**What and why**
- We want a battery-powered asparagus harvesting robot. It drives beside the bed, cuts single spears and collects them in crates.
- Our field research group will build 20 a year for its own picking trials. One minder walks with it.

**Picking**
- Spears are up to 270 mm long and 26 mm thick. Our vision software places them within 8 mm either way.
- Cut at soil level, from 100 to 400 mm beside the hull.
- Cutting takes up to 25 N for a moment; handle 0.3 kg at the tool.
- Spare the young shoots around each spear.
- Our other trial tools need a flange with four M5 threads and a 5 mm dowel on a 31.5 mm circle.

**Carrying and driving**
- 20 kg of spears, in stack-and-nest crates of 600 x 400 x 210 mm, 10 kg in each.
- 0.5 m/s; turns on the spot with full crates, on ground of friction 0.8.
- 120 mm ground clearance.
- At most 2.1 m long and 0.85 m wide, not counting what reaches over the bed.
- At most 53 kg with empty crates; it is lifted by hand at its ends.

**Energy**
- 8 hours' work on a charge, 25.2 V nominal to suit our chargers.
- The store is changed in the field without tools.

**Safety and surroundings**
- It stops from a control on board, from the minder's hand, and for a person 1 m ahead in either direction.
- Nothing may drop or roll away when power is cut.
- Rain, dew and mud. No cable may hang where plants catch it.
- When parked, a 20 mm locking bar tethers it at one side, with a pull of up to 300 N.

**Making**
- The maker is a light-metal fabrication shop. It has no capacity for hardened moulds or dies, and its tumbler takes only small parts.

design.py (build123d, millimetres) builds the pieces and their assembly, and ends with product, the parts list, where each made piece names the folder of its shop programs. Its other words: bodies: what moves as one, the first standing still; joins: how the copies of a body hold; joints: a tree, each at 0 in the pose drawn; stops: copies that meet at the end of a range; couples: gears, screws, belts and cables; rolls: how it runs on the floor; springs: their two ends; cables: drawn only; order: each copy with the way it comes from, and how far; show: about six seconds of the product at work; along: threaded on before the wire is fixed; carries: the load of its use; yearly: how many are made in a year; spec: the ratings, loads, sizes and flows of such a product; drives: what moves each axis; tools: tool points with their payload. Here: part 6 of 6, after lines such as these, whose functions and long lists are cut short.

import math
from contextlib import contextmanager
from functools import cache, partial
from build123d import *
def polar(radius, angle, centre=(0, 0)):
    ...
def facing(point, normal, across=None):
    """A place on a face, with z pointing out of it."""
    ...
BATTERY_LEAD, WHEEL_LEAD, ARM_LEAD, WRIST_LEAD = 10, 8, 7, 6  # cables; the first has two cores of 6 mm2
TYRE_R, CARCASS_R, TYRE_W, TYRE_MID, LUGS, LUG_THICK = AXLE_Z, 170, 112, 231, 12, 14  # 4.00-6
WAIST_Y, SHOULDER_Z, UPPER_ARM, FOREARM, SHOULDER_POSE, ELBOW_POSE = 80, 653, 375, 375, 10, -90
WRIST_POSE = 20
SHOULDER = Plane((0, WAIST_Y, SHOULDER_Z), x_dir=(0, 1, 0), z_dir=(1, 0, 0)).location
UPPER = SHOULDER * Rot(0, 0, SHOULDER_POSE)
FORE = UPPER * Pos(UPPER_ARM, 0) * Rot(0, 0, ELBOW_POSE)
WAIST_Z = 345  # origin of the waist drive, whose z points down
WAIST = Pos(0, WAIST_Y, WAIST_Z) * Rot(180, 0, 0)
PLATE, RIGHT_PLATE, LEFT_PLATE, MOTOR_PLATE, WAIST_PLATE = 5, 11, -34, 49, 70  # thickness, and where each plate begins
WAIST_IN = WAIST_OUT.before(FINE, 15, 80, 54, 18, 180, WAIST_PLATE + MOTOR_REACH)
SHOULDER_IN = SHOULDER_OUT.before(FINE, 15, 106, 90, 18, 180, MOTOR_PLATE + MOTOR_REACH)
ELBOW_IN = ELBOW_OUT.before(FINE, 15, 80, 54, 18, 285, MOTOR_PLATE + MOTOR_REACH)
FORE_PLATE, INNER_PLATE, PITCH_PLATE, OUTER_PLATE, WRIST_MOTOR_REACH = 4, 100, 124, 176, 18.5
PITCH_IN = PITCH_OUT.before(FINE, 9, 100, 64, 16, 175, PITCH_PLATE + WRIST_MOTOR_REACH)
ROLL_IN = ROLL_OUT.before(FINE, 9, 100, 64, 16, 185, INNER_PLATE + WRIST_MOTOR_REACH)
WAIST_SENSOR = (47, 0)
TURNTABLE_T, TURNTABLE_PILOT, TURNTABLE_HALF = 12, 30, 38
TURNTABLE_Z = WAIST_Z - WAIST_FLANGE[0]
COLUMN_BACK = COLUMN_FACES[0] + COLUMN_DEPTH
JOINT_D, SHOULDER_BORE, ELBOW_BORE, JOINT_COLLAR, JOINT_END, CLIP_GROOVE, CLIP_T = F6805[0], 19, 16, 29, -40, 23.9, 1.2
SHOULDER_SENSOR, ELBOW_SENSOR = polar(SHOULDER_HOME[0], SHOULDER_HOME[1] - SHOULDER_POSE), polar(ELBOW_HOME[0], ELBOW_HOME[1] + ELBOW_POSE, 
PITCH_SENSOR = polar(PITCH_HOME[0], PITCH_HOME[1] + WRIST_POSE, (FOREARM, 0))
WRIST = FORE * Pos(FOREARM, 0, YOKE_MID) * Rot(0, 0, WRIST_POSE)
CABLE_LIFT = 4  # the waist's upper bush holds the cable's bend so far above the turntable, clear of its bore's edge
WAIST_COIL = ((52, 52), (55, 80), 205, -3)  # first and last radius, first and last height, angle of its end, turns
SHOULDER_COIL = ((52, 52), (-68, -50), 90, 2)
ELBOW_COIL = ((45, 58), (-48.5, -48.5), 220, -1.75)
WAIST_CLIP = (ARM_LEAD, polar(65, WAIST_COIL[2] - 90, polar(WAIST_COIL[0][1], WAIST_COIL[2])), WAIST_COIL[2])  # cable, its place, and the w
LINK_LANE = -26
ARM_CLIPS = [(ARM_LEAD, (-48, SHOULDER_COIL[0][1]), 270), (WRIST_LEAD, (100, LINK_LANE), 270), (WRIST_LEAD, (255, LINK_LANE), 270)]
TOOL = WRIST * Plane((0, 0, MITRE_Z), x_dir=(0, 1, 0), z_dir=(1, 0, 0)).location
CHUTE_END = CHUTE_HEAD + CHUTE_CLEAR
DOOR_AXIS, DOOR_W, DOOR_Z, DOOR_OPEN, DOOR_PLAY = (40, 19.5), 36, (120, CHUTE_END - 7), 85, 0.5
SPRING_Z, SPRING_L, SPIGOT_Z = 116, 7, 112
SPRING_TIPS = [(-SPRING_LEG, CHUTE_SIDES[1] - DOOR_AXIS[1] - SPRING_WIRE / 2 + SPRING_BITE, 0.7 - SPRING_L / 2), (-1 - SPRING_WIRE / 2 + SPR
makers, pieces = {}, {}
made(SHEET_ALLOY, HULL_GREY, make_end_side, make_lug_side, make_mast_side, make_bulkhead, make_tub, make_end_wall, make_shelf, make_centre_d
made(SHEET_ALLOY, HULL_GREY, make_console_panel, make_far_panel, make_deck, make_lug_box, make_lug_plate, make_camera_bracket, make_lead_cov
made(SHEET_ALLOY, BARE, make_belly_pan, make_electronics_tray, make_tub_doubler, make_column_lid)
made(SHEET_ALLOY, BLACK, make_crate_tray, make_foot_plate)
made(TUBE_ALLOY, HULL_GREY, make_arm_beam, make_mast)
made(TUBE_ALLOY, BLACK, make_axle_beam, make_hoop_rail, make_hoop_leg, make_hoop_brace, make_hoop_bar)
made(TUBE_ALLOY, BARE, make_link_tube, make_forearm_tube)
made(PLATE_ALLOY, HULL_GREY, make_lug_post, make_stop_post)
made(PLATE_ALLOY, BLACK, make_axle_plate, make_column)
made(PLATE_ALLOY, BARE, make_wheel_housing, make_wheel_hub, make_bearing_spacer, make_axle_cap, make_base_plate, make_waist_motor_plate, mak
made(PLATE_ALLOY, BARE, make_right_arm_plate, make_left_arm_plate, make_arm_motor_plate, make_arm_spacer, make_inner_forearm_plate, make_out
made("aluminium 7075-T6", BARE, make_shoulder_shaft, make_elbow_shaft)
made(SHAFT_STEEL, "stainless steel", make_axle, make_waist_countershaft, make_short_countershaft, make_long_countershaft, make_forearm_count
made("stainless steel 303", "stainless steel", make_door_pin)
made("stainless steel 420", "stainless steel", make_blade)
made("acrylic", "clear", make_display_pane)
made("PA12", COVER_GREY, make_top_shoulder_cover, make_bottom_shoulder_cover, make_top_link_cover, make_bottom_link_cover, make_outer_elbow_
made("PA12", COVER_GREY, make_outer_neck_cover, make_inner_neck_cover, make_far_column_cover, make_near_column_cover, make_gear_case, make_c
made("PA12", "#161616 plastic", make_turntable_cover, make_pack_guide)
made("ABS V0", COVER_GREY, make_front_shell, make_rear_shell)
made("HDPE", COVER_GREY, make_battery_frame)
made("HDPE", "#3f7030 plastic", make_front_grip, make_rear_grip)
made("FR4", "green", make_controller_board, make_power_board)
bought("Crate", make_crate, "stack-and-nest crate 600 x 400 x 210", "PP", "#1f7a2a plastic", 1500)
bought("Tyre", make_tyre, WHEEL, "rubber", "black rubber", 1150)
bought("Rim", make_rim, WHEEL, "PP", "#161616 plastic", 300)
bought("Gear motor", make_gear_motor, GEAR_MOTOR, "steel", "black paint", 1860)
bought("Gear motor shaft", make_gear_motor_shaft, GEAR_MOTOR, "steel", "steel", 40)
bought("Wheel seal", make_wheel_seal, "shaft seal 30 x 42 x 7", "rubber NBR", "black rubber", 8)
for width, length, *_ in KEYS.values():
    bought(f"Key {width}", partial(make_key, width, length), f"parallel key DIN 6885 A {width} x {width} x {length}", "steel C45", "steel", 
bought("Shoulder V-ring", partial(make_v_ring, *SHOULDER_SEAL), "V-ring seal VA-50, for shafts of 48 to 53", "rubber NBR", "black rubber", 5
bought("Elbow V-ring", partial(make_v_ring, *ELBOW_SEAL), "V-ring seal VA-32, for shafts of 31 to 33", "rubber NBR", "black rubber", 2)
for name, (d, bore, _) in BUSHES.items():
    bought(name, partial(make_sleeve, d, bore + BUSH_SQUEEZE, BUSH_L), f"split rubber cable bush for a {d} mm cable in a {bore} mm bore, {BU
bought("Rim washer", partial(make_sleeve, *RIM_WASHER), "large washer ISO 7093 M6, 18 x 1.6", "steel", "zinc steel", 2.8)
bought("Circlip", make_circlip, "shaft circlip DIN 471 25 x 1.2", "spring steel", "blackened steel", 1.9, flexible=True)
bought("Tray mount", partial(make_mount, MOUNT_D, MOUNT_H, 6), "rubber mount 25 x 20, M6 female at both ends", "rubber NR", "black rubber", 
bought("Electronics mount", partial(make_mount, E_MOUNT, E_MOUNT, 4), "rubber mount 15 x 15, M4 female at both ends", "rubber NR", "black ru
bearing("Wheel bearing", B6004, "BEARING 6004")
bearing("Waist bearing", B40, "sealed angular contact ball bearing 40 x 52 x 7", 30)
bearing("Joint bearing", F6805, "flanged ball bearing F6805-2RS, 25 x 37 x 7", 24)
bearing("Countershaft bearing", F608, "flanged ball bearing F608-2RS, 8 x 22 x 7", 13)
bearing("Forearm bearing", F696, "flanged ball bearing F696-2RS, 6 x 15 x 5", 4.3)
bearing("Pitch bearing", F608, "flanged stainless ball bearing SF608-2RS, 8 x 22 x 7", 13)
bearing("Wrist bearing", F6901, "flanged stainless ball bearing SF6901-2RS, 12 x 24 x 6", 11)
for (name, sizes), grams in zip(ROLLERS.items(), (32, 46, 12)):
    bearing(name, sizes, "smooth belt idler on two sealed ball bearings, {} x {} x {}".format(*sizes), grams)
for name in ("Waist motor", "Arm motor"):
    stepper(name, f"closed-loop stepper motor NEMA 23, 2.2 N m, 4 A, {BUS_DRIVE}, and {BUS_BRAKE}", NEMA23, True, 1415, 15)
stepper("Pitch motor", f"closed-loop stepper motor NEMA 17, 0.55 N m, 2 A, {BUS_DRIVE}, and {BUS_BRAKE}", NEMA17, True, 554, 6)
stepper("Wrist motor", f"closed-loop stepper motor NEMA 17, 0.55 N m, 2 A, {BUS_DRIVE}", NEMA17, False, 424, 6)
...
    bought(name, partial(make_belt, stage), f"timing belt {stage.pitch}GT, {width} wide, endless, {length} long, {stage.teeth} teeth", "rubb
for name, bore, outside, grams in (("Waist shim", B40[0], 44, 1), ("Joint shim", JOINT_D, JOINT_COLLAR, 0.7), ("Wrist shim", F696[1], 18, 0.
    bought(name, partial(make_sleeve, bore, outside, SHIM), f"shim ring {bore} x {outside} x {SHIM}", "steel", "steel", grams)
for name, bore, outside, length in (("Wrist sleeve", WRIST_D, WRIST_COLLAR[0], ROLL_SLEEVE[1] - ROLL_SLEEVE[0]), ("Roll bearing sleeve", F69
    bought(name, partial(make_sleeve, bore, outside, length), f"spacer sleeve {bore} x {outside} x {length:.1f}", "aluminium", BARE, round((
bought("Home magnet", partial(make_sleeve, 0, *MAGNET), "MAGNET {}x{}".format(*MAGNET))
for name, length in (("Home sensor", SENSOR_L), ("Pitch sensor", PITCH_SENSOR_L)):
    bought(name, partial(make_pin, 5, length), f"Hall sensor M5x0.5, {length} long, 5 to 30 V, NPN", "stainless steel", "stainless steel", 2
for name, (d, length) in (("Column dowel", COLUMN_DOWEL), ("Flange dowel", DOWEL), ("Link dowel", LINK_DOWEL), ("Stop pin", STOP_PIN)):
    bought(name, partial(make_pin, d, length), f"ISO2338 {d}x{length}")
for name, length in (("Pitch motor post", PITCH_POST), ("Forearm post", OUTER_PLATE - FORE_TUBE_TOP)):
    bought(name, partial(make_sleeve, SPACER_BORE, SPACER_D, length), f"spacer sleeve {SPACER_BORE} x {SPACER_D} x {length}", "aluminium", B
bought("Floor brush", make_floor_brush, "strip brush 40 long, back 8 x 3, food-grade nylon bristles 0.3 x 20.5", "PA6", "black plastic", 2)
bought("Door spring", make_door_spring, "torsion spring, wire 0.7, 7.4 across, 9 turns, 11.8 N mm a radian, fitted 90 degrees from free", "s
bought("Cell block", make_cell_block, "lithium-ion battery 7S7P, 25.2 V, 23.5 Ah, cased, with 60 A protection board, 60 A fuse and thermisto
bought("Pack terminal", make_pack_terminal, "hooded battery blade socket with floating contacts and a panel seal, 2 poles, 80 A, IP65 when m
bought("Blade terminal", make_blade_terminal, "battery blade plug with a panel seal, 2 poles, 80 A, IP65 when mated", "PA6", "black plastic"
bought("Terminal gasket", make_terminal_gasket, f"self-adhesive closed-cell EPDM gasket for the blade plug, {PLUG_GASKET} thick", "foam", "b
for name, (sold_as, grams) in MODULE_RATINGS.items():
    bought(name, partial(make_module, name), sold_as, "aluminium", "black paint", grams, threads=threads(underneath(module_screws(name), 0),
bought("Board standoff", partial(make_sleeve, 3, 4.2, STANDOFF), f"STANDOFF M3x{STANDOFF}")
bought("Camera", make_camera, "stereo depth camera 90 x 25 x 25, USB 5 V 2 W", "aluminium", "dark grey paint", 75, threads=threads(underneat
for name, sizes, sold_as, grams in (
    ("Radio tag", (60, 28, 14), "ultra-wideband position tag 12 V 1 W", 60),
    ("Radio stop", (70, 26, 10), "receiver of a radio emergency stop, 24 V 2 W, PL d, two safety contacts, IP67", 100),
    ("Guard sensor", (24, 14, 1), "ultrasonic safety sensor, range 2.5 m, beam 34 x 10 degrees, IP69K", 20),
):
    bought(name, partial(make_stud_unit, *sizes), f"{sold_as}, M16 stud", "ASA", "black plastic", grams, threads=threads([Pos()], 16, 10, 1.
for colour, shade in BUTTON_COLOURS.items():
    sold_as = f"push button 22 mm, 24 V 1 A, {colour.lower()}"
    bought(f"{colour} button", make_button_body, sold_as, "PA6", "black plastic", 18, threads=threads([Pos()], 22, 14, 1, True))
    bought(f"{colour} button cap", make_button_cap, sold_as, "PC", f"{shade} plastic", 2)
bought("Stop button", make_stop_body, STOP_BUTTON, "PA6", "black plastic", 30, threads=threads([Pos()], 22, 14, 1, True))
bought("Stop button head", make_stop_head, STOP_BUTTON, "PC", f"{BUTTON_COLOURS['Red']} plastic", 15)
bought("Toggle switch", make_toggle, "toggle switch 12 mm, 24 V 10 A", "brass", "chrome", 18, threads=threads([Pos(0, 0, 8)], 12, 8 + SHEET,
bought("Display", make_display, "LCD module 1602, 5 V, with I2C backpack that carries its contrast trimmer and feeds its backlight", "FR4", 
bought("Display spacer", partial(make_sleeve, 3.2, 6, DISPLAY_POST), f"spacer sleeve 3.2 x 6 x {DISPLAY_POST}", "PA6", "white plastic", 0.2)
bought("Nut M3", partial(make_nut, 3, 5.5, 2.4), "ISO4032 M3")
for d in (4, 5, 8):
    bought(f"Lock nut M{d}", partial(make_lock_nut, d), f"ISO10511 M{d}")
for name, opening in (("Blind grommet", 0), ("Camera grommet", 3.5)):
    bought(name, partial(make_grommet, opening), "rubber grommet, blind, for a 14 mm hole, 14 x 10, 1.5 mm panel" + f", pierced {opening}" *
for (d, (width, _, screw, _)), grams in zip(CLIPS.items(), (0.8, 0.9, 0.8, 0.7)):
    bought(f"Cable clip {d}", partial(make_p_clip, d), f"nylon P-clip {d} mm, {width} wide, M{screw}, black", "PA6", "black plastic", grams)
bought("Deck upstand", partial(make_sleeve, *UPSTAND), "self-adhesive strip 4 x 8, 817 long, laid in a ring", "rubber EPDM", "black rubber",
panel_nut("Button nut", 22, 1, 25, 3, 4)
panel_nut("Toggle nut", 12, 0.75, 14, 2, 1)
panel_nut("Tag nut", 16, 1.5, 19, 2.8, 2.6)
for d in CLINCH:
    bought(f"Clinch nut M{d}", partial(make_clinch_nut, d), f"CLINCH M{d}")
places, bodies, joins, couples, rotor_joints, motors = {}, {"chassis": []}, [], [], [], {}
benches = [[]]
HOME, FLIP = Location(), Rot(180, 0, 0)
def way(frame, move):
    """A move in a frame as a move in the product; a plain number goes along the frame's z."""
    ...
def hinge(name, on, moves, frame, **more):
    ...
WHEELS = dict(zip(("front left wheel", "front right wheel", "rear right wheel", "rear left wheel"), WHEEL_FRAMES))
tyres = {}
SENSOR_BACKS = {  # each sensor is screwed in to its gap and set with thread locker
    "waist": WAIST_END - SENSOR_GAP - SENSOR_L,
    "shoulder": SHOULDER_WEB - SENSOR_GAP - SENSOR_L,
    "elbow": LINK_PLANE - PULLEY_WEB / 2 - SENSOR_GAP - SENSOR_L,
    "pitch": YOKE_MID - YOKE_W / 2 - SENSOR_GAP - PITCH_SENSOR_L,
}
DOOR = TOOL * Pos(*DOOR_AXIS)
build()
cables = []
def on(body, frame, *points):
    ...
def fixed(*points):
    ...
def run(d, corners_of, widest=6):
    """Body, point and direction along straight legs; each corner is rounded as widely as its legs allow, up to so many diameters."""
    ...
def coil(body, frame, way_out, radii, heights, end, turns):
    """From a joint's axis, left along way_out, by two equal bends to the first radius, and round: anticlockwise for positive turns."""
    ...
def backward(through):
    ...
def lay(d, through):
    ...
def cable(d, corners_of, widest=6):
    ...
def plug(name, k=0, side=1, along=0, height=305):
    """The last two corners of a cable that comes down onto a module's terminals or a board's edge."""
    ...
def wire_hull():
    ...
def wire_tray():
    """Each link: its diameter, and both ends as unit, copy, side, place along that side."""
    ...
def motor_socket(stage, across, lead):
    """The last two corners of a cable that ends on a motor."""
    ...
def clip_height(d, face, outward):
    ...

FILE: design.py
def wire_arm():
    waist, upper, fore, tight = partial(on, "chassis", WAIST), partial(on, "upper arm", UPPER), partial(on, "forearm", FORE), 3.05
    cable(ARM_LEAD, motor_socket(WAIST_IN, -7, 28)[::-1] + waist((WAIST_IN.pinion[0] - 60, 7, 40)) + plug("Bus terminal", along=-18))

    # From the hull to the shoulder's motor
    waist_coil, shoulder_coil = coil("chassis", WAIST, 1, *WAIST_COIL), coil("upper arm", UPPER, -1, *SHOULDER_COIL)
    beyond = waist((*polar(30, WAIST_CLIP[2] - 90, WAIST_CLIP[1]), clip_height(ARM_LEAD, WAIST_PLATE + PLATE, 1)))
    tail = run(ARM_LEAD, [waist_coil[-1][:2]] + beyond + fixed((-104, -26, 296)) + plug("Bus terminal", side=-1, height=296), tight)
    level, x = TURNTABLE_Z + TURNTABLE_T + ARM_LEAD / 2 + CABLE_LIFT, COLUMN_BACK - ARM_LEAD / 2 - 1.5
    column = run(ARM_LEAD, on("turret", Pos(0, WAIST_Y), (0, 0, WAIST_Z - 15), (0, 0, level), (x, 0, level), (x, 0, SHOULDER_Z), (JOINT_END + 10, 0, SHOULDER_Z)), tight)
    (x, y), z = ARM_CLIPS[0][1], clip_height(ARM_LEAD, LEFT_PLATE, -1)
    head = run(ARM_LEAD, [shoulder_coil[-1][:2]] + upper((-10, y, SHOULDER_COIL[1][1]), (x + 13, y, z), (x - 16, y, z)) + motor_socket(SHOULDER_IN, 8, 24), tight)
    lay(ARM_LEAD, backward(waist_coil + tail[1:]) + column + shoulder_coil + head[1:])
    cable(WRIST_LEAD, motor_socket(SHOULDER_IN, -8, 34)[::-1] + motor_socket(ELBOW_IN, 8, 14), tight)

    # From the elbow's motor to the wrist's two
    elbow_coil, z, low, lane = coil("upper arm", UPPER * Pos(UPPER_ARM, 0), -1, *ELBOW_COIL), clip_height(WRIST_LEAD, LEFT_PLATE, -1), ELBOW_COIL[1][1], PITCH_PLATE + 6.5
    leaving = polar(15, ELBOW_COIL[2] - 90, polar(ELBOW_COIL[0][1], ELBOW_COIL[2], (UPPER_ARM, 0)))
    link = upper((*leaving, low), (300, LINK_LANE, low), (272, LINK_LANE, z), (-56, LINK_LANE, z), (-100, -12, -61))
    tail = run(WRIST_LEAD, [elbow_coil[-1][:2]] + link + motor_socket(ELBOW_IN, -8, 32), tight)
    head = run(WRIST_LEAD, fore((0, 0, JOINT_END + 22), (0, 0, lane), (-98, 0, lane), (-98, 0, 88)) + motor_socket(ROLL_IN, -8, 28), tight)
    lay(WRIST_LEAD, backward(elbow_coil + tail[1:]) + head)
    cable(WRIST_LEAD, motor_socket(ROLL_IN, 8, 44)[::-1] + motor_socket(PITCH_IN, -8, 44), tight)

    # Hall sensors
    cable(2, waist((*WAIST_SENSOR, SENSOR_BACKS["waist"]), (*WAIST_SENSOR, -8), (WAIST_SENSOR[0], -45, -8), (-208, -45, -8)) + motor_socket(WAIST_IN, 7, 14))
    cable(2, upper((*SHOULDER_SENSOR, SENSOR_BACKS["shoulder"]), (*SHOULDER_SENSOR, 3), (-114, 48, 3), (-114, 48, -48)) + motor_socket(SHOULDER_IN, 0, 12))
    cable(2, upper((*ELBOW_SENSOR, SENSOR_BACKS["elbow"]), (*ELBOW_SENSOR, -42), (280, -18, -42), (-110, -18, -42)) + motor_socket(ELBOW_IN, 0, 14))
    cable(2, fore((PITCH_SENSOR[0] - 2.5, PITCH_SENSOR[1], 95), (345, 5, 95), (100, 5, 95), (45, 8, 80), (0, 30, 80)) + motor_socket(PITCH_IN, 8, 24))


wire_hull()
wire_tray()
wire_arm()

def copies(name):
    shape = makers[name]()
    return [at * shape for at in places[name]]


if __name__ == "__main__":
    assembly = Compound(children=[
        *copies("End side"),  # End side
        *copies("Lug side"),  # Lug side
        *copies("Mast side"),  # Mast side
        *copies("Bulkhead"),  # Bulkhead
        *copies("Tub"),  # Tub
        *copies("End wall"),  # End wall
        *copies("Shelf"),  # Shelf
        *copies("Centre deck"),  # Centre deck
        *copies("Console hood"),  # Console hood
        *copies("Right cheek"),  # Right cheek
        *copies("Left cheek"),  # Left cheek
        *copies("Console panel"),  # Console panel
        *copies("Far panel"),  # Far panel
        *copies("Deck"),  # Deck
        *copies("Lug box"),  # Lug box
        *copies("Lug plate"),  # Lug plate
        *copies("Camera bracket"),  # Camera bracket
        *copies("Lead cover"),  # Lead cover
        *copies("Belly pan"),  # Belly pan
        *copies("Electronics tray"),  # Electronics tray
        *copies("Tub doubler"),  # Tub doubler
        *copies("Column lid"),  # Column lid
        *copies("Crate tray"),  # Crate tray
        *copies("Foot plate"),  # Foot plate
        *copies("Arm beam"),  # Arm beam
        *copies("Mast"),  # Mast
        *copies("Axle beam"),  # Axle beam
        *copies("Hoop rail"),  # Hoop rail
        *copies("Hoop leg"),  # Hoop leg
        *copies("Hoop brace"),  # Hoop brace
        *copies("Hoop bar"),  # Hoop bar
        *copies("Link tube"),  # Link tube
        *copies("Forearm tube"),  # Forearm tube
        *copies("Lug post"),  # Lug post
        *copies("Stop post"),  # Stop post
        *copies("Axle plate"),  # Axle plate
        *copies("Column"),  # Column
        *copies("Wheel housing"),  # Wheel housing
        *copies("Wheel hub"),  # Wheel hub
        *copies("Bearing spacer"),  # Bearing spacer
        *copies("Axle cap"),  # Axle cap
        *copies("Base plate"),  # Base plate
        *copies("Waist motor plate"),  # Waist motor plate
        *copies("Waist housing"),  # Waist housing
        *copies("Waist shaft"),  # Waist shaft
        *copies("Waist spacer"),  # Waist spacer
        *copies("Turntable"),  # Turntable
        *copies("Motor spacer"),  # Motor spacer
        *copies("Right arm plate"),  # Right arm plate
        *copies("Left arm plate"),  # Left arm plate
        *copies("Arm motor plate"),  # Arm motor plate
        *copies("Arm spacer"),  # Arm spacer
        *copies("Inner forearm plate"),  # Inner forearm plate
        *copies("Outer forearm plate"),  # Outer forearm plate
        *copies("Pitch motor plate"),  # Pitch motor plate
        *copies("Forearm spacer"),  # Forearm spacer
        *copies("Elbow clamp plate"),  # Elbow clamp plate
        *copies("Wrist yoke"),  # Wrist yoke
        *copies("Shoulder shaft"),  # Shoulder shaft
        *copies("Elbow shaft"),  # Elbow shaft
        *copies("Axle"),  # Axle
        *copies("Waist countershaft"),  # Waist countershaft
        *copies("Short countershaft"),  # Short countershaft
        *copies("Long countershaft"),  # Long countershaft
        *copies("Forearm countershaft"),  # Forearm countershaft
        *copies("Wrist shaft"),  # Wrist shaft
        *copies("Roll shaft"),  # Roll shaft
        *copies("Door pin"),  # Door pin
        *copies("Blade"),  # Blade
        *copies("Display pane"),  # Display pane
        *copies("Top shoulder cover"),  # Top shoulder cover
        *copies("Bottom shoulder cover"),  # Bottom shoulder cover
        *copies("Top link cover"),  # Top link cover
        *copies("Bottom link cover"),  # Bottom link cover
        *copies("Outer elbow cover"),  # Outer elbow cover
        *copies("Inner elbow cover"),  # Inner elbow cover
        *copies("Outer neck cover"),  # Outer neck cover
        *copies("Inner neck cover"),  # Inner neck cover
        *copies("Far column cover"),  # Far column cover
        *copies("Near column cover"),  # Near column cover
        *copies("Gear case"),  # Gear case
        *copies("Chute"),  # Chute
        *copies("Door"),  # Door
        *copies("Turntable cover"),  # Turntable cover
        *copies("Pack guide"),  # Pack guide
        *copies("Front shell"),  # Front shell
        *copies("Rear shell"),  # Rear shell
        *copies("Battery frame"),  # Battery frame
        *copies("Front grip"),  # Front grip
        *copies("Rear grip"),  # Rear grip
        *copies("Controller board"),  # Controller board
        *copies("Power board"),  # Power board
        *copies("Crate"),  # Crate
        *copies("Tyre"),  # Tyre
        *copies("Rim"),  # Rim
        *copies("Gear motor"),  # Gear motor
        *copies("Gear motor shaft"),  # Gear motor shaft
        *copies("Wheel seal"),  # Wheel seal
        *copies("Key 3"),  # Key 3
        *copies("Key 4"),  # Key 4
        *copies("Key 6"),  # Key 6
        *copies("Shoulder V-ring"),  # Shoulder V-ring
        *copies("Elbow V-ring"),  # Elbow V-ring
        *copies("Waist cable bush"),  # Waist cable bush
        *copies("Shoulder cable bush"),  # Shoulder cable bush
        *copies("Elbow cable bush"),  # Elbow cable bush
        *copies("Rim washer"),  # Rim washer
        *copies("Circlip"),  # Circlip
        *copies("Tray mount"),  # Tray mount
        *copies("Electronics mount"),  # Electronics mount
        *copies("Wheel bearing inner ring"),  # Wheel bearing inner ring
        *copies("Wheel bearing outer ring"),  # Wheel bearing outer ring
        *copies("Waist bearing inner ring"),  # Waist bearing inner ring
        *copies("Waist bearing outer ring"),  # Waist bearing outer ring
        *copies("Joint bearing inner ring"),  # Joint bearing inner ring
        *copies("Joint bearing outer ring"),  # Joint bearing outer ring
        *copies("Countershaft bearing inner ring"),  # Countershaft bearing inner ring
        *copies("Countershaft bearing outer ring"),  # Countershaft bearing outer ring
        *copies("Forearm bearing inner ring"),  # Forearm bearing inner ring
        *copies("Forearm bearing outer ring"),  # Forearm bearing outer ring
        *copies("Pitch bearing inner ring"),  # Pitch bearing inner ring
        *copies("Pitch bearing outer ring"),  # Pitch bearing outer ring
        *copies("Wrist bearing inner ring"),  # Wrist bearing inner ring
        *copies("Wrist bearing outer ring"),  # Wrist bearing outer ring
        *copies("Belt roller inner ring"),  # Belt roller inner ring
        *copies("Belt roller outer ring"),  # Belt roller outer ring
        *copies("Wide belt roller inner ring"),  # Wide belt roller inner ring
        *copies("Wide belt roller outer ring"),  # Wide belt roller outer ring
        *copies("Small belt roller inner ring"),  # Small belt roller inner ring
        *copies("Small belt roller outer ring"),  # Small belt roller outer ring
        *copies("Waist motor"),  # Waist motor
        *copies("Waist motor shaft"),  # Waist motor shaft
        *copies("Arm motor"),  # Arm motor
        *copies("Arm motor shaft"),  # Arm motor shaft
        *copies("Pitch motor"),  # Pitch motor
        *copies("Pitch motor shaft"),  # Pitch motor shaft
        *copies("Wrist motor"),  # Wrist motor
        *copies("Wrist motor shaft"),  # Wrist motor shaft
        *copies("Motor pinion"),  # Motor pinion
        *copies("Wrist motor pinion"),  # Wrist motor pinion
        *copies("Pitch pinion"),  # Pitch pinion
        *copies("Roll pinion"),  # Roll pinion
        *copies("Pulley 64"),  # Pulley 64
        *copies("Pulley 54"),  # Pulley 54
        *copies("Pulley 90"),  # Pulley 90
        *copies("Output pinion"),  # Output pinion
        *copies("Shoulder pinion"),  # Shoulder pinion
        *copies("Waist pulley"),  # Waist pulley
        *copies("Shoulder pulley"),  # Shoulder pulley
        *copies("Elbow pulley"),  # Elbow pulley
        *copies("Pitch pulley"),  # Pitch pulley
        *copies("Roll pulley"),  # Roll pulley
        *copies("Mitre gear"),  # Mitre gear
        *copies("Waist belt"),  # Waist belt
        *copies("Waist motor belt"),  # Waist motor belt
        *copies("Shoulder belt"),  # Shoulder belt
        *copies("Shoulder motor belt"),  # Shoulder motor belt
        *copies("Elbow belt"),  # Elbow belt
        *copies("Elbow motor belt"),  # Elbow motor belt
        *copies("Pitch belt"),  # Pitch belt
        *copies("Pitch motor belt"),  # Pitch motor belt
        *copies("Roll belt"),  # Roll belt
        *copies("Roll motor belt"),  # Roll motor belt
        *copies("Waist shim"),  # Waist shim
        *copies("Joint shim"),  # Joint shim
        *copies("Wrist shim"),  # Wrist shim
        *copies("Wrist sleeve"),  # Wrist sleeve
        *copies("Roll bearing sleeve"),  # Roll bearing sleeve
        *copies("Home magnet"),  # Home magnet
        *copies("Home sensor"),  # Home sensor
        *copies("Pitch sensor"),  # Pitch sensor
        *copies("Column dowel"),  # Column dowel
        *copies("Flange dowel"),  # Flange dowel
        *copies("Link dowel"),  # Link dowel
        *copies("Stop pin"),  # Stop pin
        *copies("Pitch motor post"),  # Pitch motor post
        *copies("Forearm post"),  # Forearm post
        *copies("Floor brush"),  # Floor brush
        *copies("Door spring"),  # Door spring
        *copies("Cell block"),  # Cell block
        *copies("Pack terminal"),  # Pack terminal
        *copies("Blade terminal"),  # Blade terminal
        *copies("Terminal gasket"),  # Terminal gasket
        *copies("Wheel driver"),  # Wheel driver
        *copies("Bus terminal"),  # Bus terminal
        *copies("Guard unit"),  # Guard unit
        *copies("Computer"),  # Computer
        *copies("Safety relay"),  # Safety relay
        *copies("Contactor"),  # Contactor
        *copies("Converter"),  # Converter
        *copies("Battery combiner"),  # Battery combiner
        *copies("Brake chopper"),  # Brake chopper
        *copies("Board standoff"),  # Board standoff
        *copies("Camera"),  # Camera
        *copies("Radio tag"),  # Radio tag
        *copies("Radio stop"),  # Radio stop
        *copies("Guard sensor"),  # Guard sensor
        *copies("Green button"),  # Green button
        *copies("Green button cap"),  # Green button cap
        *copies("Red button"),  # Red button
        *copies("Red button cap"),  # Red button cap
        *copies("Blue button"),  # Blue button
        *copies("Blue button cap"),  # Blue button cap
        *copies("Stop button"),  # Stop button
        *copies("Stop button head"),  # Stop button head
        *copies("Toggle switch"),  # Toggle switch
        *copies("Display"),  # Display
        *copies("Display spacer"),  # Display spacer
        *copies("Nut M3"),  # Nut M3
        *copies("Lock nut M4"),  # Lock nut M4
        *copies("Lock nut M5"),  # Lock nut M5
        *copies("Lock nut M8"),  # Lock nut M8
        *copies("Blind grommet"),  # Blind grommet
        *copies("Camera grommet"),  # Camera grommet
        *copies("Cable clip 8"),  # Cable clip 8
        *copies("Cable clip 10"),  # Cable clip 10
        *copies("Cable clip 7"),  # Cable clip 7
        *copies("Cable clip 6"),  # Cable clip 6
        *copies("Deck upstand"),  # Deck upstand
        *copies("Button nut"),  # Button nut
        *copies("Toggle nut"),  # Toggle nut
        *copies("Tag nut"),  # Tag nut
        *copies("Clinch nut M4"),  # Clinch nut M4
        *copies("Clinch nut M5"),  # Clinch nut M5
        *copies("Clinch nut M6"),  # Clinch nut M6
        *copies("Button screw M4x10"),  # Button screw M4x10
        *copies("Tapping screw 3.9x13"),  # Tapping screw 3.9x13
        *copies("Cap screw M5x20"),  # Cap screw M5x20
        *copies("Button screw M6x12"),  # Button screw M6x12
        *copies("Sunk screw M8x20"),  # Sunk screw M8x20
        *copies("Button screw M6x10"),  # Button screw M6x10
        *copies("Cap screw M5x12"),  # Cap screw M5x12
        *copies("Set screw M4x4"),  # Set screw M4x4
        *copies("Cap screw M4x16"),  # Cap screw M4x16
        *copies("Button screw M5x35"),  # Button screw M5x35
        *copies("Roller spacer 3"),  # Roller spacer 3
        *copies("Button screw M5x16"),  # Button screw M5x16
        *copies("Set screw M4x5"),  # Set screw M4x5
        *copies("Button screw M5x10"),  # Button screw M5x10
        *copies("Button screw M5x12"),  # Button screw M5x12
        *copies("Button screw M4x8"),  # Button screw M4x8
        *copies("Cap screw M6x10"),  # Cap screw M6x10
        *copies("Cap screw M6x25"),  # Cap screw M6x25
        *copies("Button screw M3x8"),  # Button screw M3x8
        *copies("Cap screw M6x20"),  # Cap screw M6x20
        *copies("Button screw M4x12"),  # Button screw M4x12
        *copies("Cap screw M5x16"),  # Cap screw M5x16
        *copies("Button screw M8x45"),  # Button screw M8x45
        *copies("Wide roller spacer 3"),  # Wide roller spacer 3
        *copies("Button screw M5x45"),  # Button screw M5x45
        *copies("Button screw M5x50"),  # Button screw M5x50
        *copies("Button screw M5x40"),  # Button screw M5x40
        *copies("Roller spacer 12"),  # Roller spacer 12
        *copies("Cap screw M3x8"),  # Cap screw M3x8
        *copies("Set screw M3x4"),  # Set screw M3x4
        *copies("Roller spacer 14.5"),  # Roller spacer 14.5
        *copies("Button screw M5x25"),  # Button screw M5x25
        *copies("Roller spacer 1"),  # Roller spacer 1
        *copies("Tapping screw 4.2x9.5"),  # Tapping screw 4.2x9.5
        *copies("Tapping screw 2.9x9.5"),  # Tapping screw 2.9x9.5
        *copies("Button screw M3x6"),  # Button screw M3x6
        *copies("Button screw M4x6"),  # Button screw M4x6
        *copies("Button screw M5x8"),  # Button screw M5x8
        *copies("Button screw M3x16"),  # Button screw M3x16
        *copies("Button screw M6x8"),  # Button screw M6x8
        *copies("Button screw M5x20"),  # Button screw M5x20
        *copies("Tapping screw 3.5x13"),  # Tapping screw 3.5x13
        *copies("Tapping screw 3.9x32"),  # Tapping screw 3.9x32
    ])

ARM_DRIVES = {  # motor, rated and peak N m, degrees a second, brake
    "waist": ("waist", 12, 22, 120, True),
    "shoulder": ("shoulder", 25, 46, 90, True),
    "elbow": ("elbow", 12, 22, 120, True),
    "wrist pitch": ("pitch", 4, 7.5, 180, True),
    "tool roll": ("roll", 2, 3, 180, False),
}

product = {
    "name": "Asparagus harvesting robot",
    "yearly": 20,
    "pieces": pieces,
    "bodies": bodies,
    "joins": joins,
    "joints": [
        *[hinge(name, "chassis", name, facing(frame.position + Vector(way(frame, TYRE_MID)), (0, 1, 0))) for name, frame in WHEELS.items()],
        hinge("waist", "chassis", "turret", WAIST * FLIP, range=[-170, 170]),
        hinge("shoulder", "turret", "upper arm", SHOULDER, range=[-30, 190]),
        hinge("elbow", "upper arm", "forearm", FORE, range=[-40, 220]),
        hinge("wrist pitch", "forearm", "wrist", WRIST, range=[-100 - WRIST_POSE, 100 - WRIST_POSE]),
        hinge("tool roll", "wrist", "tool", TOOL, range=[-180, 180]),
        hinge("door", "tool", "door", DOOR * Pos(0, 0, DOOR_Z[0]) * FLIP, range=[0, DOOR_OPEN]),
        *rotor_joints,
    ],
    "stops": [{"joint": "door", "at": 0, "between": ["Door-1", "Chute-1"]}],
    "springs": [{"copy": "Door spring-1", **{key: [body, list((DOOR * Pos(x, y, SPRING_Z + z)).position)] for key, body, (x, y, z) in zip(("from", "to"), ("tool", "door"), SPRING_TIPS)}}],
    "couples": couples,
    "drives": [
        *[{"joint": name, "by": motors[name], "rated": 30, "peak": 45, "speed": 180, "brake": True} for name in WHEELS],
        *[{"joint": joint, "by": motors[motor], "rated": rated, "peak": peak, "speed": speed, "brake": brake, **({"with": "wrist pitch"} if motor == "roll" else {})} for joint, (motor, rated, peak, speed, brake) in ARM_DRIVES.items()],
    ],
    "tools": [{"on": "Blade-1", "at": list((TOOL * Pos(0, 0, CHUTE_END)).position), "payload_kg": 0.3}],
    "rolls": {"along": [1, 0, 0], "wheels": [[name, tyre] for name, tyre in tyres.items()]},
    "carries": [{"on": [f"Crate tray-{k}"], "newtons": 115} for k in (1, 2)],
    # Rails: 21 to 29.4 V from two packs, joined by the combiner, which the top right toggle switches on. Either pack alone bears the peak of 50.5 A:
    # its fuse and its input of the combiner are for 60 A, its terminals for 80 A, the power board's bolt terminals for 85 A. That board fuses four branches:
    #   rear wheels and front wheels, 25 A each: a pole of one contactor, a dual driver, two gear motors (6.1 A rated and 9.2 A peak each; encoder and brake in the same cable);
    #   arm, 10 A: the other contactor, the bus terminal, and by the bus five motors with built-in drivers (4 A and 2 A a phase), each with its encoder and, but for the roll's, a brake and Hall sensor;
    #   logic, 7.5 A: the converter. Its 12 V feeds computer, camera and tag; its regulated 24 V the safety relay, guard unit, radio stop, both coils, the controller board,
    #   and eight brakes (2 A to open them, 12 W to hold them open).
    # The chopper hangs on the three drive branches behind their contactors, and burns what the motors give back above 31 V.
    # The other buttons and toggles and the display go to the controller board, which talks to the computer by CAN, and through the bus terminal to the arm and both wheel drivers.
    # Three of the safety relay's five two-channel inputs drop it: the stop button, the radio stop that the minder carries, and the guard unit when something stands in either sensor's field.
    # The other two are bridged.
    # The relay's four contacts open the two coils, the supply for all eight brakes, and a report to the controller.
    # The left blue button resets it. Only the tool's roll has no brake: nothing that it turns can fall.
    # Run time: nine tenths of 1184 Wh, against 49 W for the logic branch, 30 to 40 W for the arm and 38 W for rolling on soil, last 8.4 to 9.1 hours.
    "cables": cables,
    "order": benches[0],
    "show": [
        {"move": {"roll": 400, "shoulder": 12, "elbow": 2}, "seconds": 1},
        {"move": {"waist": -6, "wrist pitch": -38, "tool roll": -76}, "seconds": 0.5},
        {"move": {"shoulder": 0, "elbow": 8}, "seconds": 0.3},
        {"move": {"waist": 0, "door": 70}, "seconds": 0.3},
        {"move": {"waist": 6, "door": 0}, "seconds": 0.3},
        {"move": {"shoulder": 95, "elbow": -35, "wrist pitch": -10, "tool roll": 0}, "seconds": 1.1},
        {"move": {"waist": 90, "elbow": -40, "wrist pitch": 25}, "seconds": 0.8},
        {"move": {"wrist pitch": -30}, "seconds": 0.4},
        {"move": {"wrist pitch": 10}, "seconds": 0.3},
        {"move": {"waist": 0}, "seconds": 0.8},
        {"move": {"shoulder": 0, "elbow": 0, "wrist pitch": 0}, "seconds": 1.1},
    ],
    "spec": {"grams": 53000, "volts": 25.2, "run_hours": 8},
}
